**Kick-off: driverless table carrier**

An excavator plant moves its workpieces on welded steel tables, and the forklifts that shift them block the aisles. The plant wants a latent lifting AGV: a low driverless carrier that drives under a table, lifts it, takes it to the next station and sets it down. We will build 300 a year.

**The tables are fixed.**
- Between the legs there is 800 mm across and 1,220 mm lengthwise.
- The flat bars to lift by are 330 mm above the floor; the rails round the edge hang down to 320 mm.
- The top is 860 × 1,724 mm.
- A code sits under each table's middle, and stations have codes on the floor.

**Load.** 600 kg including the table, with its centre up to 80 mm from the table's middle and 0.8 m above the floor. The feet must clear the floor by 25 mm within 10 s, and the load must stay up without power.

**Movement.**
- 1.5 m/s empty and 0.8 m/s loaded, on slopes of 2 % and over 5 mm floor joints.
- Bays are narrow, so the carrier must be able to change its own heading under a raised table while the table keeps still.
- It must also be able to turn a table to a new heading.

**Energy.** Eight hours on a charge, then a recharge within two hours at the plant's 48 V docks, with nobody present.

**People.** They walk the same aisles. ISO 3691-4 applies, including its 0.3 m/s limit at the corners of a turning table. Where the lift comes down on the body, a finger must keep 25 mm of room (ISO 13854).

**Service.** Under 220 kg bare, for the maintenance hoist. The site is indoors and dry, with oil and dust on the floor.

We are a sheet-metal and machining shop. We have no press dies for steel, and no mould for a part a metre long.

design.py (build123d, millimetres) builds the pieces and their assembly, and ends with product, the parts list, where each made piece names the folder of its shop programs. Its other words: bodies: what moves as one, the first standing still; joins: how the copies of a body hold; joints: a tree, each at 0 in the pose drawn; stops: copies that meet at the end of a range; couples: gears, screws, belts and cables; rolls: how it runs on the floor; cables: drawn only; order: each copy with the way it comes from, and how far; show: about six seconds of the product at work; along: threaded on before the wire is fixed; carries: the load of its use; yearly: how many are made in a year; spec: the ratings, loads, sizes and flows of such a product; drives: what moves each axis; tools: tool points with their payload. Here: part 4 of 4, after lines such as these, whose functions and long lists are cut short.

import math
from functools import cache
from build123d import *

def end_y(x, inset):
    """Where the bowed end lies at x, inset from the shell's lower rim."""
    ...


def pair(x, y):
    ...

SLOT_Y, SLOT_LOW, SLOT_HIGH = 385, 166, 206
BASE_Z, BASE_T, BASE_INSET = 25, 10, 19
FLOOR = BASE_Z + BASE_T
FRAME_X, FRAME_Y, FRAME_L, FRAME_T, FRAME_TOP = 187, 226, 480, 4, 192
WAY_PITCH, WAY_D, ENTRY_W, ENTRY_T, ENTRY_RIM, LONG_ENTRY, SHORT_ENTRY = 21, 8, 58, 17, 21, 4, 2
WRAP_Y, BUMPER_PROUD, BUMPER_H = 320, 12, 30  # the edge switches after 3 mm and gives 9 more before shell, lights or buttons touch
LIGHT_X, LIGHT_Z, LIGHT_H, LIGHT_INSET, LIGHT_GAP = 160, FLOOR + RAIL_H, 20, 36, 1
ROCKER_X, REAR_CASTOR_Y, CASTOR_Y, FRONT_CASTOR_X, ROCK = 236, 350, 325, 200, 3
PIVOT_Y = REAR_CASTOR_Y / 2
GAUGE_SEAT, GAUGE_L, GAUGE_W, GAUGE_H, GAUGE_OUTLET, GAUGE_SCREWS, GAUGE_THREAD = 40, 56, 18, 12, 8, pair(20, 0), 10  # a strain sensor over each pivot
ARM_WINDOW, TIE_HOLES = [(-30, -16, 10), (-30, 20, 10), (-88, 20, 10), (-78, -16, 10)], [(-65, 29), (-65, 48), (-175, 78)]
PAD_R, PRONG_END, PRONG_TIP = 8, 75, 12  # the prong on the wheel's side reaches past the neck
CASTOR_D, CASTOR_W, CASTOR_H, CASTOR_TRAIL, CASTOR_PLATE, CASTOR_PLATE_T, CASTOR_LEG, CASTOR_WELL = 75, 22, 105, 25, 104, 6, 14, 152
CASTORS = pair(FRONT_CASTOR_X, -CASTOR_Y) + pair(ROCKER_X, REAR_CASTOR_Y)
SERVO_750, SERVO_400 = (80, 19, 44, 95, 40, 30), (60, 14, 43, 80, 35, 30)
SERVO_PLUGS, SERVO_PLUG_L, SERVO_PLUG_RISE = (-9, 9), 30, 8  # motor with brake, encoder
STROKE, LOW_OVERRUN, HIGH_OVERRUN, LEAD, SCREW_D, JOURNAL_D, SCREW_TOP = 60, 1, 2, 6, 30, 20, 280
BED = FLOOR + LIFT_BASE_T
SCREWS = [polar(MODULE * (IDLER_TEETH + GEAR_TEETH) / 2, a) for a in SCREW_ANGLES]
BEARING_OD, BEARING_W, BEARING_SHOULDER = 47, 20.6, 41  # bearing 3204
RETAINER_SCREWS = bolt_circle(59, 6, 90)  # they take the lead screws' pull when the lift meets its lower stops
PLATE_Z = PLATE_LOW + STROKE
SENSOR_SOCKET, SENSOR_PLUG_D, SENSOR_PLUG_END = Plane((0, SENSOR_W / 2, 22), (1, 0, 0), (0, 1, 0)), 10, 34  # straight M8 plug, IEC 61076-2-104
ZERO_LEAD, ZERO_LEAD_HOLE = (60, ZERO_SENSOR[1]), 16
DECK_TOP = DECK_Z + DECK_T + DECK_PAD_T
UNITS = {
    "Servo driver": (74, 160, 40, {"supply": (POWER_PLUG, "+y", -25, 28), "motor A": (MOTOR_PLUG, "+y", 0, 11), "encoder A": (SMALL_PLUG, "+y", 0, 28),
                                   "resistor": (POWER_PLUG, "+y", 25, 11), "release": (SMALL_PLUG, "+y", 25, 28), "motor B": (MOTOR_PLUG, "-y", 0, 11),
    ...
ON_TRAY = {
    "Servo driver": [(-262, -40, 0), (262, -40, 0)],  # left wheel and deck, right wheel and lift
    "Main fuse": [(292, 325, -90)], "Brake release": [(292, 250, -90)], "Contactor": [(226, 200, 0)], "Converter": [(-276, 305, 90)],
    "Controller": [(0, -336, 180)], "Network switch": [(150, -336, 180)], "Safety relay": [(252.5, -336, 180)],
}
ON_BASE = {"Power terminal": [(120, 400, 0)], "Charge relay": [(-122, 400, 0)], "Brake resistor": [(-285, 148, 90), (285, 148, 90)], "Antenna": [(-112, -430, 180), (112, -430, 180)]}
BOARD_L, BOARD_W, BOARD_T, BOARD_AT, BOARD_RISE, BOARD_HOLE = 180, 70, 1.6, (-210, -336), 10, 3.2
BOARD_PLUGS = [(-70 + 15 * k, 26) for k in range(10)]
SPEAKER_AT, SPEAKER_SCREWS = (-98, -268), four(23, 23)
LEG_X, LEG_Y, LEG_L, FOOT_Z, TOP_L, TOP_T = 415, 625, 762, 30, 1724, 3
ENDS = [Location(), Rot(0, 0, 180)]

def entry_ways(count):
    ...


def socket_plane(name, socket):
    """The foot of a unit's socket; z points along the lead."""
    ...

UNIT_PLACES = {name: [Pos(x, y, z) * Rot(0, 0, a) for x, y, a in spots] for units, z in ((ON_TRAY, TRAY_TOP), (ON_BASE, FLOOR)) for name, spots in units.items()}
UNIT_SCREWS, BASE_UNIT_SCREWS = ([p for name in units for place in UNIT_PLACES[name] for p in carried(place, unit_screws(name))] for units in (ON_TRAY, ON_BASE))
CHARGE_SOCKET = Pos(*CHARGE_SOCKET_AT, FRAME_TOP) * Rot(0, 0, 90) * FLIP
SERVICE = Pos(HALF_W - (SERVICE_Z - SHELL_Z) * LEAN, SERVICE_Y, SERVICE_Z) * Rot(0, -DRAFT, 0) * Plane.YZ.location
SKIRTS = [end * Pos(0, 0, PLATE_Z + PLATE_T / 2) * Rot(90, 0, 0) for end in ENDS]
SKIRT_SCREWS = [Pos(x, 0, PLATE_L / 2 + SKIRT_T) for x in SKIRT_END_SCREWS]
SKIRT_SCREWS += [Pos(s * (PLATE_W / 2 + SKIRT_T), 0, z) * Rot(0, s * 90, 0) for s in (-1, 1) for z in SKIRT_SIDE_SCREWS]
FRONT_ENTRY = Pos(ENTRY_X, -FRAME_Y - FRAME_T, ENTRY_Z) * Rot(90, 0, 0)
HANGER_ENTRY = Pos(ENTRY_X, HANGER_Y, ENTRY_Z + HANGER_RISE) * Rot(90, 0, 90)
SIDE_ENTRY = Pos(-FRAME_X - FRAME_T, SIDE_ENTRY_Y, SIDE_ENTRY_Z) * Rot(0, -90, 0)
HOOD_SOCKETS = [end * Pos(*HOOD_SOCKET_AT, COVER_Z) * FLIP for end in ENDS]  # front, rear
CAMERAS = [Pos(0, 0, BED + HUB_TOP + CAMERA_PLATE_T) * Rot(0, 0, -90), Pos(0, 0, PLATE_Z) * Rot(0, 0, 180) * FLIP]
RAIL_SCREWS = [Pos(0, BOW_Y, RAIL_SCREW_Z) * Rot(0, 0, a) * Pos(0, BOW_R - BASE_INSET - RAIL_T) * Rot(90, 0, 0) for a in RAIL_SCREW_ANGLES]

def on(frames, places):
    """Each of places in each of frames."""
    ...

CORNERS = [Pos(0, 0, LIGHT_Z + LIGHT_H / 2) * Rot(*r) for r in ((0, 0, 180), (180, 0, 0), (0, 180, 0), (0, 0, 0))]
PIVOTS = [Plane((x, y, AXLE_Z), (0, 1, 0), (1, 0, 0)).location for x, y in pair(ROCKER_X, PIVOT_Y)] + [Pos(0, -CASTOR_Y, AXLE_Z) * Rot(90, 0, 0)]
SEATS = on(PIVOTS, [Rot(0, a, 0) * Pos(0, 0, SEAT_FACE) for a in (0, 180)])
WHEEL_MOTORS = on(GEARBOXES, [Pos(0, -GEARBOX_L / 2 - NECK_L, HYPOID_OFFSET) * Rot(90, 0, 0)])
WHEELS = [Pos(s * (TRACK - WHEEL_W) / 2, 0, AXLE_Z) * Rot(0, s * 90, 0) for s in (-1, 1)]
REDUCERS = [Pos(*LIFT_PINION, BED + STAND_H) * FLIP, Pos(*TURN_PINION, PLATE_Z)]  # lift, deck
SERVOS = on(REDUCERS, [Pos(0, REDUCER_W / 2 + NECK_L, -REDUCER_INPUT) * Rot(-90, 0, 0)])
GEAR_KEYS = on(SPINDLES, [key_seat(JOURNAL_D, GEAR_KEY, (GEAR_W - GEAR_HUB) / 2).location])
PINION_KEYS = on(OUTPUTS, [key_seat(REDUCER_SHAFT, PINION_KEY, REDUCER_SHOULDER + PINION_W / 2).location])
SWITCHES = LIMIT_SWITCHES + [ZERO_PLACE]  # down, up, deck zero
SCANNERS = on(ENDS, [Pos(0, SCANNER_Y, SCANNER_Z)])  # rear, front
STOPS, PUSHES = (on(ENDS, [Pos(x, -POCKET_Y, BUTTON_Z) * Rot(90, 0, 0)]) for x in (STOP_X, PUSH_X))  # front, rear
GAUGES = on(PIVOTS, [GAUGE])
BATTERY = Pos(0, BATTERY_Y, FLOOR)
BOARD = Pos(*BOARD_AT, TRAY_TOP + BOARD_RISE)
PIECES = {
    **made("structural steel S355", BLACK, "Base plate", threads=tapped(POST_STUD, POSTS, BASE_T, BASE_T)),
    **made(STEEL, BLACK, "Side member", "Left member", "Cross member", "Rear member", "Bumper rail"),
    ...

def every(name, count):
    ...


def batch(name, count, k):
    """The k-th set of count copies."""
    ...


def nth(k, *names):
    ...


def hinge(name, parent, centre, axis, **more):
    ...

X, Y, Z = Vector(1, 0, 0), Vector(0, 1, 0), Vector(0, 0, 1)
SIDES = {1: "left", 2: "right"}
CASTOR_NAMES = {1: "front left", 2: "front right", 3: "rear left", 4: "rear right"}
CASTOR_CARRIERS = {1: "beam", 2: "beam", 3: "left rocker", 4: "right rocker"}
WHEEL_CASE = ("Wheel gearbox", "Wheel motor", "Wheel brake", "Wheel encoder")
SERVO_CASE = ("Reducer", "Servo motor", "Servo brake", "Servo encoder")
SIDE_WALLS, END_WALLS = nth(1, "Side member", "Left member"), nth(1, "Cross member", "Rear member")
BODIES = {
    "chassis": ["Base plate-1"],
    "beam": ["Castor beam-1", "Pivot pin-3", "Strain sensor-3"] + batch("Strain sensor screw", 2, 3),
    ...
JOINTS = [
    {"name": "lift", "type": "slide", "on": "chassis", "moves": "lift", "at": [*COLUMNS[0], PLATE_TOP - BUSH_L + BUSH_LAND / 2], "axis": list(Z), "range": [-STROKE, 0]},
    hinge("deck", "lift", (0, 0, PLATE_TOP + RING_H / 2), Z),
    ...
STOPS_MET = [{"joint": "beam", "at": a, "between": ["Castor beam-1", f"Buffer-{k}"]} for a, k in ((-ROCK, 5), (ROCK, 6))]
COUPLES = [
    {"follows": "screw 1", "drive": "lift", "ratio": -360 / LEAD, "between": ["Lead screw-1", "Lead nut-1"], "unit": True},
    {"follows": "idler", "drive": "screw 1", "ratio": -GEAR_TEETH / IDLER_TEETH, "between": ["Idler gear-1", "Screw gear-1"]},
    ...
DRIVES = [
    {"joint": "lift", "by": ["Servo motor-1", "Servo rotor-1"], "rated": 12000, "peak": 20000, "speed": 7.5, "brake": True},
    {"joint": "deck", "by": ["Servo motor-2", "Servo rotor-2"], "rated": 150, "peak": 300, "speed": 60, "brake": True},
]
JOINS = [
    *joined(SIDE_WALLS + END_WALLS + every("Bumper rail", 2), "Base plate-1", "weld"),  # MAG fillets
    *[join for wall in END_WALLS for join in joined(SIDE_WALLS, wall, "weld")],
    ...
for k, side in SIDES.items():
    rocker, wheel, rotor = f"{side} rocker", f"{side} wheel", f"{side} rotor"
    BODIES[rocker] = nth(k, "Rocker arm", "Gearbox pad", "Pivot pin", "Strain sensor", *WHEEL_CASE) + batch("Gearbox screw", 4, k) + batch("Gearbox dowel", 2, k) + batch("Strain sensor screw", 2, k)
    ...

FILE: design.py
for k, name in CASTOR_NAMES.items():
    x, y = CASTORS[k - 1]
    BODIES[CASTOR_CARRIERS[k]] += nth(k, "Castor pad", "Castor plate") + batch("Castor screw", 4, k)
    BODIES[f"{name} swivel"], BODIES[f"{name} castor"] = nth(k, "Castor fork"), batch("Castor wheel", 2, k)  # each twin turns by itself
    JOINTS += [hinge(f"{name} swivel", CASTOR_CARRIERS[k], (x, y, CASTOR_H - 16), Z), hinge(f"{name} castor", f"{name} swivel", (x, y + CASTOR_TRAIL, CASTOR_D / 2), X)]
for k, (x, y) in enumerate(SCREWS, 1):
    BODIES[f"screw {k}"] = nth(k, "Lead screw", "Screw gear", "Gear key", "Screw bearing inner", "Lock nut")
    JOINTS.append(hinge(f"screw {k}", "chassis", (x, y, BED - BEARING_W / 2), Z))


# ---------------------------------------------------------------- Order of assembly

def put(copies, way=Z, travel=300):
    return {"put": [copies] if isinstance(copies, str) else copies, "from": list(way), "travel": travel}


def screw_in(copies, way=Z):
    return put(copies, way, 65)


def trimmed(copies):
    return {"put": copies, "in_place": "threaded"}  # an open strip is pushed onto the edge bit by bit


def group(name, first, *steps):
    return {"group": name, "steps": [{"put": [first] if isinstance(first, str) else first}, *steps]}


def axis_of(place):
    return Plane(place).z_dir


def castor_steps(k):
    return [put(nth(k, "Castor plate", "Castor fork") + batch("Castor wheel", 2, k), -Z), screw_in(batch("Castor screw", 4, k), -Z)]


def pivot_steps(k):
    """The pin is pressed in against a stop that leaves its shoulder 2 mm proud."""
    return [put(f"Pivot pin-{k}", axis_of(PIVOTS[k - 1]), 80), *[put(f"@seat {n}", axis_of(SEATS[n - 1]), 80) for n in (2 * k - 1, 2 * k)],
            put(f"Strain sensor-{k}"), screw_in(batch("Strain sensor screw", 2, k))]


def entry_steps(k, frame, place, *screws_way):
    """The plugs go through the cut-out; the frame is closed round their leads and screwed on."""
    return [{"put": [frame], "path": [list(axis_of(place) * 3), list(Z * 150)]}, {"put": batch("Entry screw", 4, k), "path": [list(move) for move in (axis_of(place) * -17, *screws_way)]}]


def rocker_groups(k):
    out = axis_of(WHEELS[k - 1])
    return [group(f"wheel {k}", f"Wheel hub-{k}", {"put": nth(k, "Tyre"), "in_place": "poured"}),  # the tyre is moulded onto the hub
            group(f"rocker {k}", f"Rocker arm-{k}", put([f"Gearbox pad-{k}", f"Castor pad-{k + 2}"], -Z), *pivot_steps(k), *castor_steps(k + 2),
                  put(batch("Gearbox dowel", 2, k)), put(nth(k, *WHEEL_CASE, "Wheel flange", "Wheel rotor"), -Z), screw_in(batch("Gearbox screw", 4, k)),
                  put(f"@wheel {k}", out, 60), screw_in(batch("Wheel screw", 6, k), out))]


def gearmotor_steps(k):
    out = axis_of(REDUCERS[k - 1])
    return [put(nth(k, *SERVO_CASE, "Reducer shaft", "Servo rotor"), -out), screw_in(batch("Reducer screw", 4, k), out),
            {"put": nth(k, "Pinion key"), "path": [list(axis_of(PINION_KEYS[k - 1]) * 8), list(out * 60)]},
            put(f"Pinion-{k}", out, 60), put(f"Pinion washer-{k}", out, 60), screw_in(f"Pinion screw-{k}", out)]


def button_steps(k, push):
    out = axis_of(STOPS[k - 1])
    return [put(nth(k, "Stop button body", "Stop button head"), out, 80), put(push, out, 80), screw_in([f"Button nut-{k}", f"Button nut-{k + 2}"], -out)]


# Screws in metal and the four slotted nuts go in with medium threadlocker. Gears, lead screws and columns are greased.
ORDER = [
    # The chassis is welded and coated
    {"put": ["Base plate-1"]}, put(SIDE_WALLS), put(END_WALLS), put(every("Bumper rail", 2)),
    put("Bumper-1", Y), put("Bumper-2", -Y), *[put(f"Bumper screw-{k}", axis_of(p), 20) for k, p in enumerate(on(ENDS, RAIL_SCREWS), 1)], screw_in(every("Buffer", 6)),
    put(every("Seat dowel", 12)), screw_in(every("Post", 6)),
    # Running gear
    *[group(f"seat {k}", f"Pivot seat-{k}", put(f"Pivot bush-{k}", -axis_of(p), 30)) for k, p in enumerate(SEATS, 1)],
    *rocker_groups(1), *rocker_groups(2),
    group("beam", "Castor beam-1", put(every("Castor pad", 2), -Z), *pivot_steps(3), *castor_steps(1), *castor_steps(2)),
    put("@rocker 1"), put("@rocker 2"), put("@beam"), screw_in(every("Seat screw", 12)),
    # The lift is built on a bench; the spindles go in with their timing holes toward +x and their nuts run to a height gauge
    *[group(f"spindle {k}", nth(k, "Lead screw", "Lead nut"), put(f"Gear key-{k}", axis_of(p), 40), put(f"Screw gear-{k}", -Z, 70)) for k, p in enumerate(GEAR_KEYS, 1)],
    group("idler", "Idler gear-1", put(nth(1, "Idler bearing outer", "Idler bearing inner"), -Z, 30)),
    group("lift drive", "Motor stand-1", *gearmotor_steps(1)),
    group("lift", "Lift base-1", put(every("Stand dowel", 2)), *[put(nth(k, "Screw bearing outer", "Screw bearing inner")) for k in range(1, 5)],
          put(every("Bearing retainer", 4)), screw_in(every("Retainer screw", len(SCREWS) * len(RETAINER_SCREWS))), put("Idler hub-1"), put("@idler"), put("Camera plate-1"), screw_in(every("Hub screw", 4)),
          put("Code camera-1"), screw_in(every("Floor camera screw", 2)), put("Sensor mast-1", -X, 60), screw_in(every("Mast screw", 2)),
          *[step for k in (2, 1) for step in (put(f"Proximity switch-{k}", X, 60), screw_in(batch("Switch screw", 2, k), X))],
          *[put(f"@spindle {k}") for k in range(1, 5)], screw_in(every("Lock nut", 4), -Z),
          put(every("Column", 2)), put(every("Column washer", 2), -Z), screw_in(every("Column screw", 2), -Z), put("@lift drive"), screw_in(every("Stand screw", 2))),
    put("@lift"), screw_in(every("Lift base screw", 8)),
    *entry_steps(2, "Short entry frame-1", SIDE_ENTRY),
    group("hanger", "Gland hanger-1", *entry_steps(3, "Short entry frame-2", HANGER_ENTRY)),
    # Each ring of the slewing bearing lies on the anvil while its dowels are pressed in, so no force goes through the balls
    group("slewing ring", nth(1, "Slewing inner", "Slewing outer"), put(every("Deck dowel", 2)), put(every("Ring dowel", 2), -Z)),
    group("lift plate", "Lift plate-1", put(every("Guide bush", 2)), screw_in(every("Bush screw", 8)),
          put(["Code camera-2", "Lift flag-1"], -Z), put(every("Flag washer", 2), -Z, 20), screw_in(every("Deck camera screw", 2) + every("Flag screw", 2), -Z),
          put("@hanger", -Z), screw_in(every("Hanger screw", 2), -Z), *gearmotor_steps(2),
          put("@slewing ring"), screw_in(every("Ring screw", 8)),
          put("Proximity switch-3"), screw_in(every("Zero switch screw", 2) + every("Grease nipple", 5)), screw_in("Grease pipe-1", -Z)),
    put("@lift plate"), screw_in(every("Nut screw", 16)), put(batch("Column washer", 2, 2)), screw_in(batch("Column screw", 2, 2)),
    *entry_steps(1, "Long entry frame-1", FRONT_ENTRY, Z * 75, Y * -300),
    # Fittings on the base plate
    put(every("Sill", 2)), screw_in(every("Sill screw", 8)), screw_in(every("Light standoff", 8)),
    *[step for k in range(1, 5) for step in (group(f"light {k}", f"Light guide-{k}", put(f"LED tape-{k}", Z, 30)), put(f"@light {k}"))], screw_in(every("Light screw", 8)),
    put(["Speaker-1", "Charging contacts-1"]), put(every("Speaker screw", 4) + every("Contacts screw", 2)),
    put(every("Scanner stool", 2)), screw_in(every("Stool screw", 4)), put(every("Scanner", 2)), screw_in(every("Scanner screw", 4)),
    put([copy for name, spots in ON_BASE.items() for copy in every(name, len(spots))]), screw_in(every("Base unit screw", len(BASE_UNIT_SCREWS))),
    # Tray, electrics and battery
    group("tray", "Tray-1", put("Charge socket-1", -Z), screw_in(every("Charge socket screw", 2), -Z)),
    put("@tray"), trimmed(every("Side slot trim", 2) + every("Front slot trim", 3)), screw_in(every("Hood standoff", 6) + every("Board standoff", 5)),
    put([copy for name, spots in ON_TRAY.items() for copy in every(name, len(spots))]), screw_in(every("Unit screw", len(UNIT_SCREWS))),
    put("IO board-1"), screw_in(every("Board screw", 5)), put("Battery-1"), screw_in(every("Battery screw", 4)),
    # The skirt closes the lift once its leads are plugged in
    put(every("Lift skirt", 2)), *[put(f"Skirt screw-{k}", axis_of(p), 20) for k, p in enumerate(on(SKIRTS, SKIRT_SCREWS), 1)],
    # The hood is built and wired aside and lowered over the scanners; its four plugs then go in through the two hatches
    *[group(f"slot {k}", f"Slot floor-{k}", put(f"Slot roof-{k}", way, 100), put(batch("Clinch nut", 3, k), -Z, 15)) for k, way in ((1, Y), (2, -Y))],
    group("cover", "Top cover-1", put(every("Hatch nut", 4), -Z, 15), trimmed(["Wiper-1"])),
    group("hood", "Shell-1", put(every("Rivet nut", 4), axis_of(SERVICE), 30), put("Service gasket-1", axis_of(SERVICE), 30),
          put("@cover"), screw_in(every("Shell screw", 12)), put(every("Shell washer", 12), -Z, 20), screw_in(every("Shell nut", 12), -Z),
          put("@slot 1", -Z), put("@slot 2", -Z), screw_in(every("Liner screw", 6)),
          put(nth(1, "Button pocket", "Plain pocket"), Y, 60), put(nth(2, "Button pocket", "Plain pocket"), -Y, 60),
          *button_steps(1, "Reset button-1"), *button_steps(2, "Power switch-1"), put(every("Hood socket", 2), -Z), screw_in(every("Hood socket screw", 4))),
    put("@hood"), screw_in(every("Hood screw", 6)), put(every("Hatch", 2)), screw_in(every("Hatch screw", 4)),
    put("Service cover-1", axis_of(SERVICE), 30), screw_in(every("Service screw", 4), axis_of(SERVICE)),
    group("deck", "Deck-1", put(every("Deck pad", 2))), put("@deck"), screw_in(every("Deck screw", 8)), put("Deck plug-1"),
    # The table and its load: in use the robot drives in under them
    put(["Table-1", *every("Ring bracket", 8)], Z, 400), put(["Large ring-1", "Small ring-1"]),
]


# ---------------------------------------------------------------- Harness

BEND = 3.25  # diameters
CORE_D, POWER, MOTOR, DUMP = 6, (9, "red rubber"), (8, "orange rubber"), (6, "white rubber")
FEED, FLEX, ETHERNET, MULTICORE = (5, "blue rubber"), (5, "black rubber"), (5, "green rubber"), (5, "yellow rubber")
CAN, SAFETY, SIGNAL, COAX = (4, "violet rubber"), (4, "yellow rubber"), (4, "black rubber"), (3, "grey rubber")
ARM_LEAD_X, LOOP_Y, LOOP_LOW = 251, PIVOT_Y + TIE_HOLES[0][0], 125  # the wheel motors' leads, and their last tie on the arm
OVER_PRONG = (PRONG_END + 3, 168)  # there they turn down round the gearbox pad's long prong
HOOD_LEAD_Y, HOOD_LEAD_Z = SLOT_Y - 6, SLOT_LOW - 7  # the buttons' leads, along the slot's liner


def outlet(place, point, way, body="chassis"):
    """A plug's end or a place where a lead is held: its body, its place, and the way in which the lead leaves it."""
    start = (place * Pos(point)).position
    return body, start, (place * Pos(Vector(point) + way)).position - start


def port(name, socket, copy=0, body="chassis"):
    places = {**UNIT_PLACES, "Battery": [BATTERY], "Scanner": SCANNERS, "Code camera": CAMERAS, "Hood socket": HOOD_SOCKETS, "Charge socket": [CHARGE_SOCKET]}
    (_, _, length), *_ = UNITS[name][3][socket]
    return outlet(places[name][copy] * socket_plane(name, socket).location, (0, 0, length), Z, body)


def tie(point, way, body="chassis"):
    return outlet(Location(), point, way, body)


def bends(radius, start, end, out=0, *corners, back=0):
    """The points and directions of a lead that leaves start by out, rounds the corners, and comes in by back."""
    (_, a, leave), (_, b, enter) = start, end
    spots = [a] + [a + leave * out] * bool(out) + [Vector(c) for c in corners] + [b + enter * back] * bool(back) + [b]
    points = [(a, leave)]
    for before, here, after in zip(spots, spots[1:], spots[2:]):
        u, v = (here - before).normalized(), (after - here).normalized()
        reach = radius * math.tan(math.radians(u.get_angle(v)) / 2)
        points += [(here - u * reach, u), (here + v * reach, v)]
    points.append((b, -enter))
    return points[:1] + [p for p, following in zip(points[1:], points[2:]) if min((p[0] - q).length for q in (a, following[0])) > 1] + points[-1:]


def listed(body, points):
    return [[body, [round(c, 2) for c in point], [round(c, 4) for c in way]] for point, way in points]


def run(kind, start, *route, back=0):
    return listed(start[0], bends(BEND * kind[0], start, *route, back=back))


def held(place):
    return listed(place[0], [place[1:]])


def lead(kind, *route, back=0, before=()):
    """A cable; before is its part ahead of the route. From a moving body it hangs free to its first point on the chassis."""
    return {"d": kind[0], "finish": kind[1], "through": [*before, *run(kind, *route, back=back)]}


def both_poles(*route, back=0):
    """Two single cores side by side."""
    middle = bends((BEND + 0.5) * CORE_D, *route, back=back)
    for s, colour in ((1, "red"), (-1, "black")):
        aside, points = middle[0][1].cross(Z) * s * CORE_D / 2, []
        for (_, u), (point, v) in zip(middle[:1] + middle, middle):
            aside -= (u + v) * (aside.dot(v) / (1 + u.dot(v)))
            points.append((point + aside, v))
        yield {"d": CORE_D, "finish": f"{colour} rubber", "through": listed("chassis", points)}


def wheel_leads(k):
    """Motor and encoder leads are tied along the arm, and come up through the tray in a free loop beside the pivot."""
    s, body, (flange, _, _, stator, brake, _) = 2 * k - 1, f"{SIDES[k + 1]} rocker", SERVO_750
    for kind, across, socket, rise, z, aside in ((MOTOR, SERVO_PLUGS[0], "motor A", 0, 160, 0), (FLEX, SERVO_PLUGS[1], "encoder A", 14, 167.5, 8)):
        start = outlet(WHEEL_MOTORS[k], (across, flange / 2 + SERVO_PLUG_RISE, stator + brake - SERVO_PLUG_L), -Z, body)
        driver, x = port("Servo driver", socket, k), s * (ARM_LEAD_X + aside)
        on_arm = run(kind, start, tie((x, LOOP_Y, LOOP_LOW), -Y, body), rise, start[1] + (0, 50, rise), (x, -65, z), (x, *OVER_PRONG), back=21)
        yield lead(kind, tie((driver[1].X, LOOP_Y, driver[1].Z), -Y), driver, before=on_arm)


def ways(entry, count, body="chassis"):
    """Where the leads leave an entry frame: at its back, through the sheet, and at its face."""
    return ([outlet(entry, (u, v, z), way, body) for u, v in entry_ways(count)] for z, way in ((0, -Z), (ENTRY_T, Z)))


def lift_loop(kind, start, hanger, front, *route, back=0):
    """A lead that rides with the lift: fixed up to its way in the hanger, then free to its way in the cross member."""
    return run(kind, start, HANGER_BACK[hanger], *route, back=back) + held(HANGER_FACE[hanger]) + held(tie(FRONT_BACK[front][1], -Y))


def hood_leads(k):
    """The buttons' leads stay in the hood, and end in its socket."""
    s = 2 * k - 1
    for place, terminal, socket in ((STOPS[k], (0, 3.5, -30), "stop in"), (PUSHES[k], (0, 7, -24), "push in")):
        start, end = outlet(place, terminal, Y), port("Hood socket", socket, k)
        x, y, top = start[1].X, s * HOOD_LEAD_Y, end[1].Z
        yield lead(SAFETY, start, end, HOOD_LEAD_Z - start[1].Z, (x, y, HOOD_LEAD_Z), (x, y, top), (x, y - s * 25, top), back=85)


LIFT_MOTOR, DECK_MOTOR = ([outlet(place, (x, 0, sum(SERVO_400[3:]) + SERVO_PLUG_L), Z, body) for x in SERVO_PLUGS] for place, body in zip(SERVOS, ("chassis", "lift")))
DOWN_SWITCH, UP_SWITCH, ZERO_SWITCH = (outlet(place * SENSOR_SOCKET.location, (0, 0, SENSOR_PLUG_END), Z, body) for place, body in zip(SWITCHES, ("chassis", "chassis", "lift")))
BUMPER_LEADS = [outlet(end, (-130, end_y(130, 13), BASE_Z + BUMPER_H + 4), Z) for end in ENDS]  # rear, front
LIGHT_LEADS = [outlet(corner, (LIGHT_X - 8, end_y(LIGHT_X, LIGHT_INSET + 1.5) - 4, 0), -X) for corner in CORNERS]
BOARD_PORTS = [outlet(BOARD, (x, y, BOARD_T), Z) for x, y in BOARD_PLUGS]
SOUNDER, DOCK, PILOT = outlet(Pos(*SPEAKER_AT, FLOOR), (26, 0, 22), X), tie((-20, 390, 70), -X), tie((-20, 394, 85), -X)
GAUGE_LEADS = [outlet(place, (0, 0, GAUGE_H + GAUGE_OUTLET), Z, body) for place, body in zip(GAUGES, ("left rocker", "right rocker", "beam"))]
# Over its pivot a strain sensor moves 3 mm each way; its lead hangs free for 60 mm, up to a tie under the tray.
GAUGE_TIES = [tie((x, y, FRAME_TOP - 4), -Y) for x, y in pair(ROCKER_X - 20, PIVOT_Y - 35)] + [tie((-35, 20 - CASTOR_Y, FRAME_TOP - 4), -X)]
FRONT_BACK, FRONT_FACE = ways(FRONT_ENTRY, LONG_ENTRY)
SIDE_BACK, SIDE_FACE = ways(SIDE_ENTRY, SHORT_ENTRY)
HANGER_BACK, HANGER_FACE = ways(HANGER_ENTRY, SHORT_ENTRY, "lift")
# Each spans 273 mm between its frames with 5 mm of slack, bends to no less than 100 mm radius and stays 40 mm above the idler gear.
LIFT_LOOPS = [
    lift_loop(MOTOR, DECK_MOTOR[0], 0, 2, 43, back=36),
    lift_loop(FLEX, DECK_MOTOR[1], 2, 1, 32, back=25),
    lift_loop(ETHERNET, port("Code camera", "lead", 1, "lift"), 3, 5, 17, (-58, 85, 250), back=25),
    lift_loop(SAFETY, ZERO_SWITCH, 1, 6, 17, (*ZERO_LEAD, PLATE_Z - 15), (6.5, 150, PLATE_Z - 15), back=55),
]
# The fixed leads inside the lift's bay
BAY_LEADS = [
    run(MOTOR, LIFT_MOTOR[0], FRONT_BACK[7], 25, back=60),
    run(FLEX, LIFT_MOTOR[1], FRONT_BACK[3], 25, back=60),
    run(ETHERNET, port("Code camera", "lead"), FRONT_BACK[0], 15, (-25, -100, 120), (-25, -190, 135), back=10),
    run(SAFETY, DOWN_SWITCH, SIDE_BACK[0], back=38),
    run(SAFETY, UP_SWITCH, SIDE_BACK[1], back=38),
]

# Battery to terminal block is two single cores; every other cable carries its own return.
# 48 V: battery, 36 Ah, 60 A rated and 120 A peak > isolator with 60 A fuse > contactor, 150 A > terminal block (10 mm2) > 40 A fuses > two drivers (2 x 4 mm2).
#   The power switch in the rear recess turns the battery's output on and off through its BMS. Isolator and fuses lie behind the screwed service cover.
#   A shift takes 117 W for the 24 V side with everything on, 74 W for driving (60 % of the time, half of it loaded) and 15 W for lift and deck:
#   1650 Wh in 8 h, of the 1840 that 16 cells of 3.2 V hold.
# Charging, up to 58 V and 25 A (2 x 4 mm2): dock contacts > charge relay > 30 A fuse > isolator > battery. The dock feeds the relay's coil: 24 V on the
#   pilot contact > pilot lead > coil > the battery's charge contact > pilot lead > minus plate. That contact opens only for a full, hot or frozen pack,
#   so the dock wakes a flat one; off the dock the coil has no supply and both plates are dead. The socket behind the service cover joins the same fuse.
# 24 V: converter, 6.2 A, fed through a 5 A fuse ahead of the contactor > controller 0.8 A, and through it the drivers' logic and brakes 2 A; network switch
#   with both cameras 0.4 A; safety controller with scanners, switches and contactor coil 0.8 A; IO board with lights, strain sensors and sounder 0.4 A;
#   brake release 1 A, only with the drives off.
# Motors: the wheels take 20 A (60 A peak) on axis A of their side's driver; deck (left) and lift (right) take 11 A (33 A peak) on axis B.
#   The drivers' torque limits hold deck and lift to their drives' peaks, which keys and hard stops bear: 19 A for 300 N m, 12 A for 20 kN.
#   The orange cable carries a motor's three phases (2.5 mm2) and its brake, the black one its safety encoder.
#   Braking energy, 800 J at most, goes to the battery or, if that is full or cut off, to each driver's resistor (white cable).
# CAN: controller > right driver > left driver > IO board, which ends the bus. A second bus brings the battery's charge state, current and temperature.
# Ethernet: network switch > controller, both scanners, both cameras. WLAN: two grey coaxial leads to the antennas, which stand behind the plastic front.
# Stop: both stop buttons, the reset button, both bumpers, both scanners, the brake release and the two-channel switches for lift down, lift up and
#   deck zero have their own yellow cable and input on the safety controller.
#   Its multicore cable to each driver takes out quick stop, two channels of safe torque off and safe brake control, and brings back both encoders' counts.
#   At any trip the motors brake under its watch, at 1 m/s2 empty and 0.5 loaded; at standstill, or if they miss the ramp, torque goes off and the brakes close.
#   After a scanner trip the robot drives on 2 s after the field is clear. A button or bumper also drops the contactor, whose mirror contact is
#   read back, and stays latched until the reset button in the front recess is pressed.
# Fields: through each scanner's multicore cable the safety controller picks one of 32 field sets from wheel speed, lift height and deck angle. Height and
#   angle come from the safety encoders and must agree with the three switches, or it stops. Only on the down switch does it allow 2 m/s (2 m to stop,
#   field 2.5 m); only on the up switch does it leave out the table's legs. Loaded it travels with the table lengthwise or crosswise, in fields
#   1.1 or 2 m wide and 1.8 m long (1 m to stop). Under a table and at the dock the fields shrink, and speed is held to 0.1 m/s.
# Turning: 18 sets, one for each 10 degrees of a half turn, carry the legs' cut-outs round with the deck. The scanners don't see beside the flanks, so
#   a table is turned only on the spot, in marked zones, with the sounder on and at 17 degrees a second: 0.29 m/s at its corners (ISO 3691-4 allows 0.3).
# Brake release: a key behind the service cover, held against its spring, locks the drives off. The wheel brakes then open only while the safety controller
#   enables them: letting go, a stop button, a bumper or more than 0.3 m/s closes them. If the battery is flat, the box's cell feeds brakes, safety controller and encoders.
# IO board: J3 to J6 corner lights, J7 to J9 strain sensors of left rocker, right rocker and beam, J10 sounder. There is no fan.
# The ties that bundle the fixed leads are left out
CABLES = [
    *wheel_leads(0), *wheel_leads(1), *hood_leads(0), *hood_leads(1),
    # 48 V
    *both_poles(port("Battery", "load"), port("Main fuse", "battery"), 25, back=25),
    *both_poles(port("Main fuse", "load"), port("Contactor", "in"), 28),
    *both_poles(port("Contactor", "out"), port("Power terminal", "in"), 7, (190, 354, 205), (190, 354, 150), (190, 400, 150), back=55),
    lead(POWER, port("Power terminal", "left"), port("Servo driver", "supply"), 55, (75, 385, 155), (-198, 385, 155), (-198, 195, 155), (-287, 100, 170), back=30),
    lead(POWER, port("Power terminal", "right"), port("Servo driver", "supply", 1), 45, (215, 415, 155), (240, 110, 180), back=20),
    lead(DUMP, port("Brake resistor", "lead"), port("Servo driver", "resistor"), 35, back=15),
    lead(DUMP, port("Brake resistor", "lead", 1), port("Servo driver", "resistor", 1), 70, back=10),
    lead(FEED, port("Main fuse", "logic"), port("Converter", "in"), 87, (165, 302, 135), (165, 420, 135), (55, 420, 140), (25, 385, 140), (-165, 400, 140),
         (-175, 345, 140), back=45),
    lead(SIGNAL, port("Hood socket", "push", 1), port("Battery", "on"), 23, (-225, 126, 220), back=13),
    # Charging
    lead(POWER, DOCK, port("Charge relay", "dock"), 15, back=12),
    lead(POWER, port("Charge relay", "out"), port("Main fuse", "charge"), 29, (15, 385, 130), (100, 400, 140), (180, 380, 155), back=18),
    lead(SIGNAL, PILOT, port("Charge relay", "pilot"), 20, (-70, 395, 110), back=27),
    lead(SIGNAL, port("Charge relay", "coil"), port("Battery", "charge relay"), 20, (-191, 360, 195), back=13),
    lead(POWER, port("Charge socket", "lead"), port("Main fuse", "manual"), 30, back=29),
    # Lift and deck motors, with brakes and encoders
    lead(MOTOR, FRONT_FACE[7], port("Servo driver", "motor B", 1), 25, (60, -280, 175), back=109, before=BAY_LEADS[0]),
    lead(FLEX, FRONT_FACE[3], port("Servo driver", "encoder B", 1), 18, (175, -255, 205), (275, -240, 220), back=2, before=BAY_LEADS[1]),
    lead(MOTOR, FRONT_FACE[2], port("Servo driver", "motor B"), 31, back=100, before=LIFT_LOOPS[0]),
    lead(FLEX, FRONT_FACE[1], port("Servo driver", "encoder B"), 26, (-15, -260, 230), (-210, -260, 230), back=47, before=LIFT_LOOPS[1]),
    # 24 V
    lead(FEED, port("Converter", "board"), BOARD_PORTS[0], 18, (-210, -230, 215), (-210, -250, 235), back=25),
    lead(FEED, port("Converter", "controller"), port("Controller", "supply"), 23, (-205, -260, 215), back=22),
    lead(FEED, port("Converter", "switch"), port("Network switch", "supply"), 28, (-200, -240, 220), (150, -240, 220), (150, -265, 220), back=7),
    lead(FEED, port("Converter", "safety"), port("Safety relay", "supply"), 33, (-195, -245, 215), (115, -245, 215), (125, -245, 225), back=37),
    lead(FEED, port("Converter", "release"), port("Brake release", "supply"), 25, (-203, 329, 150), (-200, 395, 150), (75, 385, 145), (75, 420, 145),
         (225, 420, 145), back=22),
    lead(SIGNAL, port("Brake release", "left"), port("Servo driver", "release"), 2, (195, 265, 215), (190, -235, 210), (-215, -235, 210), (-215, 71, 210),
         back=13),
    lead(SIGNAL, port("Brake release", "right"), port("Servo driver", "release", 1), 12, (236, 235, 205), (275, 225, 205), back=3),
    # CAN
    lead(CAN, port("Controller", "drives"), port("Servo driver", "CAN in", 1), 42, (300, -240, 225), back=32),
    lead(CAN, port("Servo driver", "CAN out", 1), port("Servo driver", "CAN in"), 42, (237, -190, 235), (237, -235, 235), (-215, -235, 235), back=17),
    lead(CAN, port("Servo driver", "CAN out"), BOARD_PORTS[1], 7, back=20),
    lead(CAN, port("Battery", "CAN"), port("Controller", "battery"), 14, (-190, 275, 210), (-185, -240, 225), back=22),
    # Ethernet and WLAN
    lead(ETHERNET, port("Controller", "Ethernet"), port("Network switch", "controller"), 17, back=17),
    lead(ETHERNET, port("Scanner", "Ethernet"), port("Network switch", "rear"), 3, (160, 410, 160), (185, 250, 160), (185, 250, 215), (185, -225, 215), back=3),
    lead(ETHERNET, port("Scanner", "Ethernet", 1), port("Network switch", "front"), 17, (-65, -375, 130), (170, -260, 180), back=22),
    lead(ETHERNET, FRONT_FACE[0], port("Network switch", "floor"), 16, (60, -260, 210), back=22, before=BAY_LEADS[2]),
    lead(ETHERNET, FRONT_FACE[5], port("Network switch", "deck"), 16, (55, -265, 210), back=17, before=LIFT_LOOPS[2]),
    lead(COAX, port("Antenna", "lead"), port("Controller", "left"), 91, back=16),
    lead(COAX, port("Antenna", "lead", 1), port("Controller", "right"), 106, back=21),
    # Stop circuit
    lead(SAFETY, port("Hood socket", "stop"), port("Safety relay", "front stop"), 13, back=146),
    lead(SAFETY, port("Hood socket", "push"), port("Safety relay", "reset"), 13, back=146),
    lead(SAFETY, port("Hood socket", "stop", 1), port("Safety relay", "rear stop"), 9, (-210, 125, 230), (-210, -235, 230), (220, -235, 230), back=12),
    lead(SAFETY, BUMPER_LEADS[0], port("Safety relay", "rear bumper"), 60, (155, 456, 119), (190, 255, 150), (190, 255, 220), (190, -245, 220), (255, -255, 220),
         back=19),
    lead(SAFETY, BUMPER_LEADS[1], port("Safety relay", "front bumper"), 98, (135, -268, 165), (245, -268, 170), back=14),
    lead(MULTICORE, port("Scanner", "safety"), port("Safety relay", "rear scanner"), 97, (-195, 275, 205), (-195, -245, 205), (235, -245, 205), back=22),
    lead(MULTICORE, port("Scanner", "safety", 1), port("Safety relay", "front scanner"), 22, (110, -355, 165), (230, -265, 175), back=17),
    lead(MULTICORE, port("Servo driver", "safety"), port("Safety relay", "left driver"), 127, (-100, -265, 230), (195, -265, 230), back=17),
    lead(MULTICORE, port("Servo driver", "safety", 1), port("Safety relay", "right driver"), 47, (300, -200, 226), back=52),
    lead(SAFETY, port("Contactor", "coil"), port("Safety relay", "contactor"), 344, (250, -190, 229), back=22),
    lead(SAFETY, port("Controller", "safety"), port("Safety relay", "controller"), 22, back=22),
    lead(SAFETY, SIDE_FACE[0], port("Safety relay", "lift down"), 14, (-219, 75, 180), (-215, -250, 180), (240, -250, 180), back=10, before=BAY_LEADS[3]),
    lead(SAFETY, SIDE_FACE[1], port("Safety relay", "lift up"), 13, (-218, 5, 170), (-215, -285, 175), (195, -280, 190), back=17, before=BAY_LEADS[4]),
    lead(SAFETY, FRONT_FACE[6], port("Safety relay", "deck zero"), 17, (45, -255, 190), (55, -255, 205), back=28, before=LIFT_LOOPS[3]),
    lead(MULTICORE, port("Brake release", "safety"), port("Safety relay", "release"), 16, (230, 255, 240), (190, 255, 240), (195, -250, 240), (225, -260, 225),
         back=18),
    # Lights, strain sensors and sounder
    lead(SIGNAL, LIGHT_LEADS[0], BOARD_PORTS[2], 22, (-130, -425, 160), (-130, -275, 160), (-250, -275, 230), back=20),
    lead(SIGNAL, LIGHT_LEADS[1], BOARD_PORTS[3], 37, (115, -285, 68), (-235, -275, 230), back=20),
    lead(SIGNAL, LIGHT_LEADS[2], BOARD_PORTS[4], 13, (-139, 400, 125), (-205, 385, 135), (-215, 370, 240), back=31),
    lead(SIGNAL, LIGHT_LEADS[3], BOARD_PORTS[5], 13, (139, 425, 95), (175, 360, 110), (185, 350, 240), (185, -275, 240), back=31),
    lead(SIGNAL, GAUGE_TIES[0], BOARD_PORTS[6], 400, (-200, -270, 223), back=13, before=held(GAUGE_LEADS[0])),
    lead(SIGNAL, GAUGE_TIES[1], BOARD_PORTS[7], 390, (-175, -250, 188), (-175, -250, 223), back=13, before=held(GAUGE_LEADS[1])),
    lead(SIGNAL, GAUGE_TIES[2], BOARD_PORTS[8], 125, (-160, -270, 188), (-160, -270, 223), back=13, before=held(GAUGE_LEADS[2])),
    lead(SIGNAL, SOUNDER, BOARD_PORTS[9], 14, (-45, -268, 155), (-145, -268, 155), (-145, -268, 230), back=20),
]

product = {
    "name": "Latent lifting warehouse AGV",
    "yearly": 300,
    "pieces": PIECES,
    "bodies": BODIES,
    "joins": JOINS,
    "joints": JOINTS,
    "stops": STOPS_MET,
    "couples": COUPLES,
    "drives": DRIVES,
    "tools": [{"on": "Deck-1", "at": [0, 0, DECK_TOP], "payload_kg": 600}],
    "rolls": {"along": [0, -1, 0], "wheels": [[f"{side} wheel", f"Tyre-{k}"] for k, side in SIDES.items()]
              + [[f"{name} castor", *batch("Castor wheel", 2, k)] for k, name in CASTOR_NAMES.items()]},
    "cables": CABLES,
    "order": ORDER,
    "carries": [{"on": every("Deck pad", 2), "newtons": 5900}],
    "show": [
        {"light": True, "seconds": 0.3},
        {"move": {"roll": 500}, "seconds": 1.4},
        {"move": {"deck": 90}, "seconds": 1.4},
        {"move": {"lift": -FOOT_Z}, "seconds": 0.5},
        {"move": {"lift": -STROKE, "table": STROKE - FOOT_Z}, "seconds": 0.5},
        {"move": {"lift": -FOOT_Z, "table": 0}, "seconds": 0.5},
        {"move": {"lift": 0}, "seconds": 0.5},
        {"move": {"roll": 0, "deck": 0}, "seconds": 1.6},
    ],
    "spec": {"grams": 175000, "volts": 48, "run_hours": 8},
}
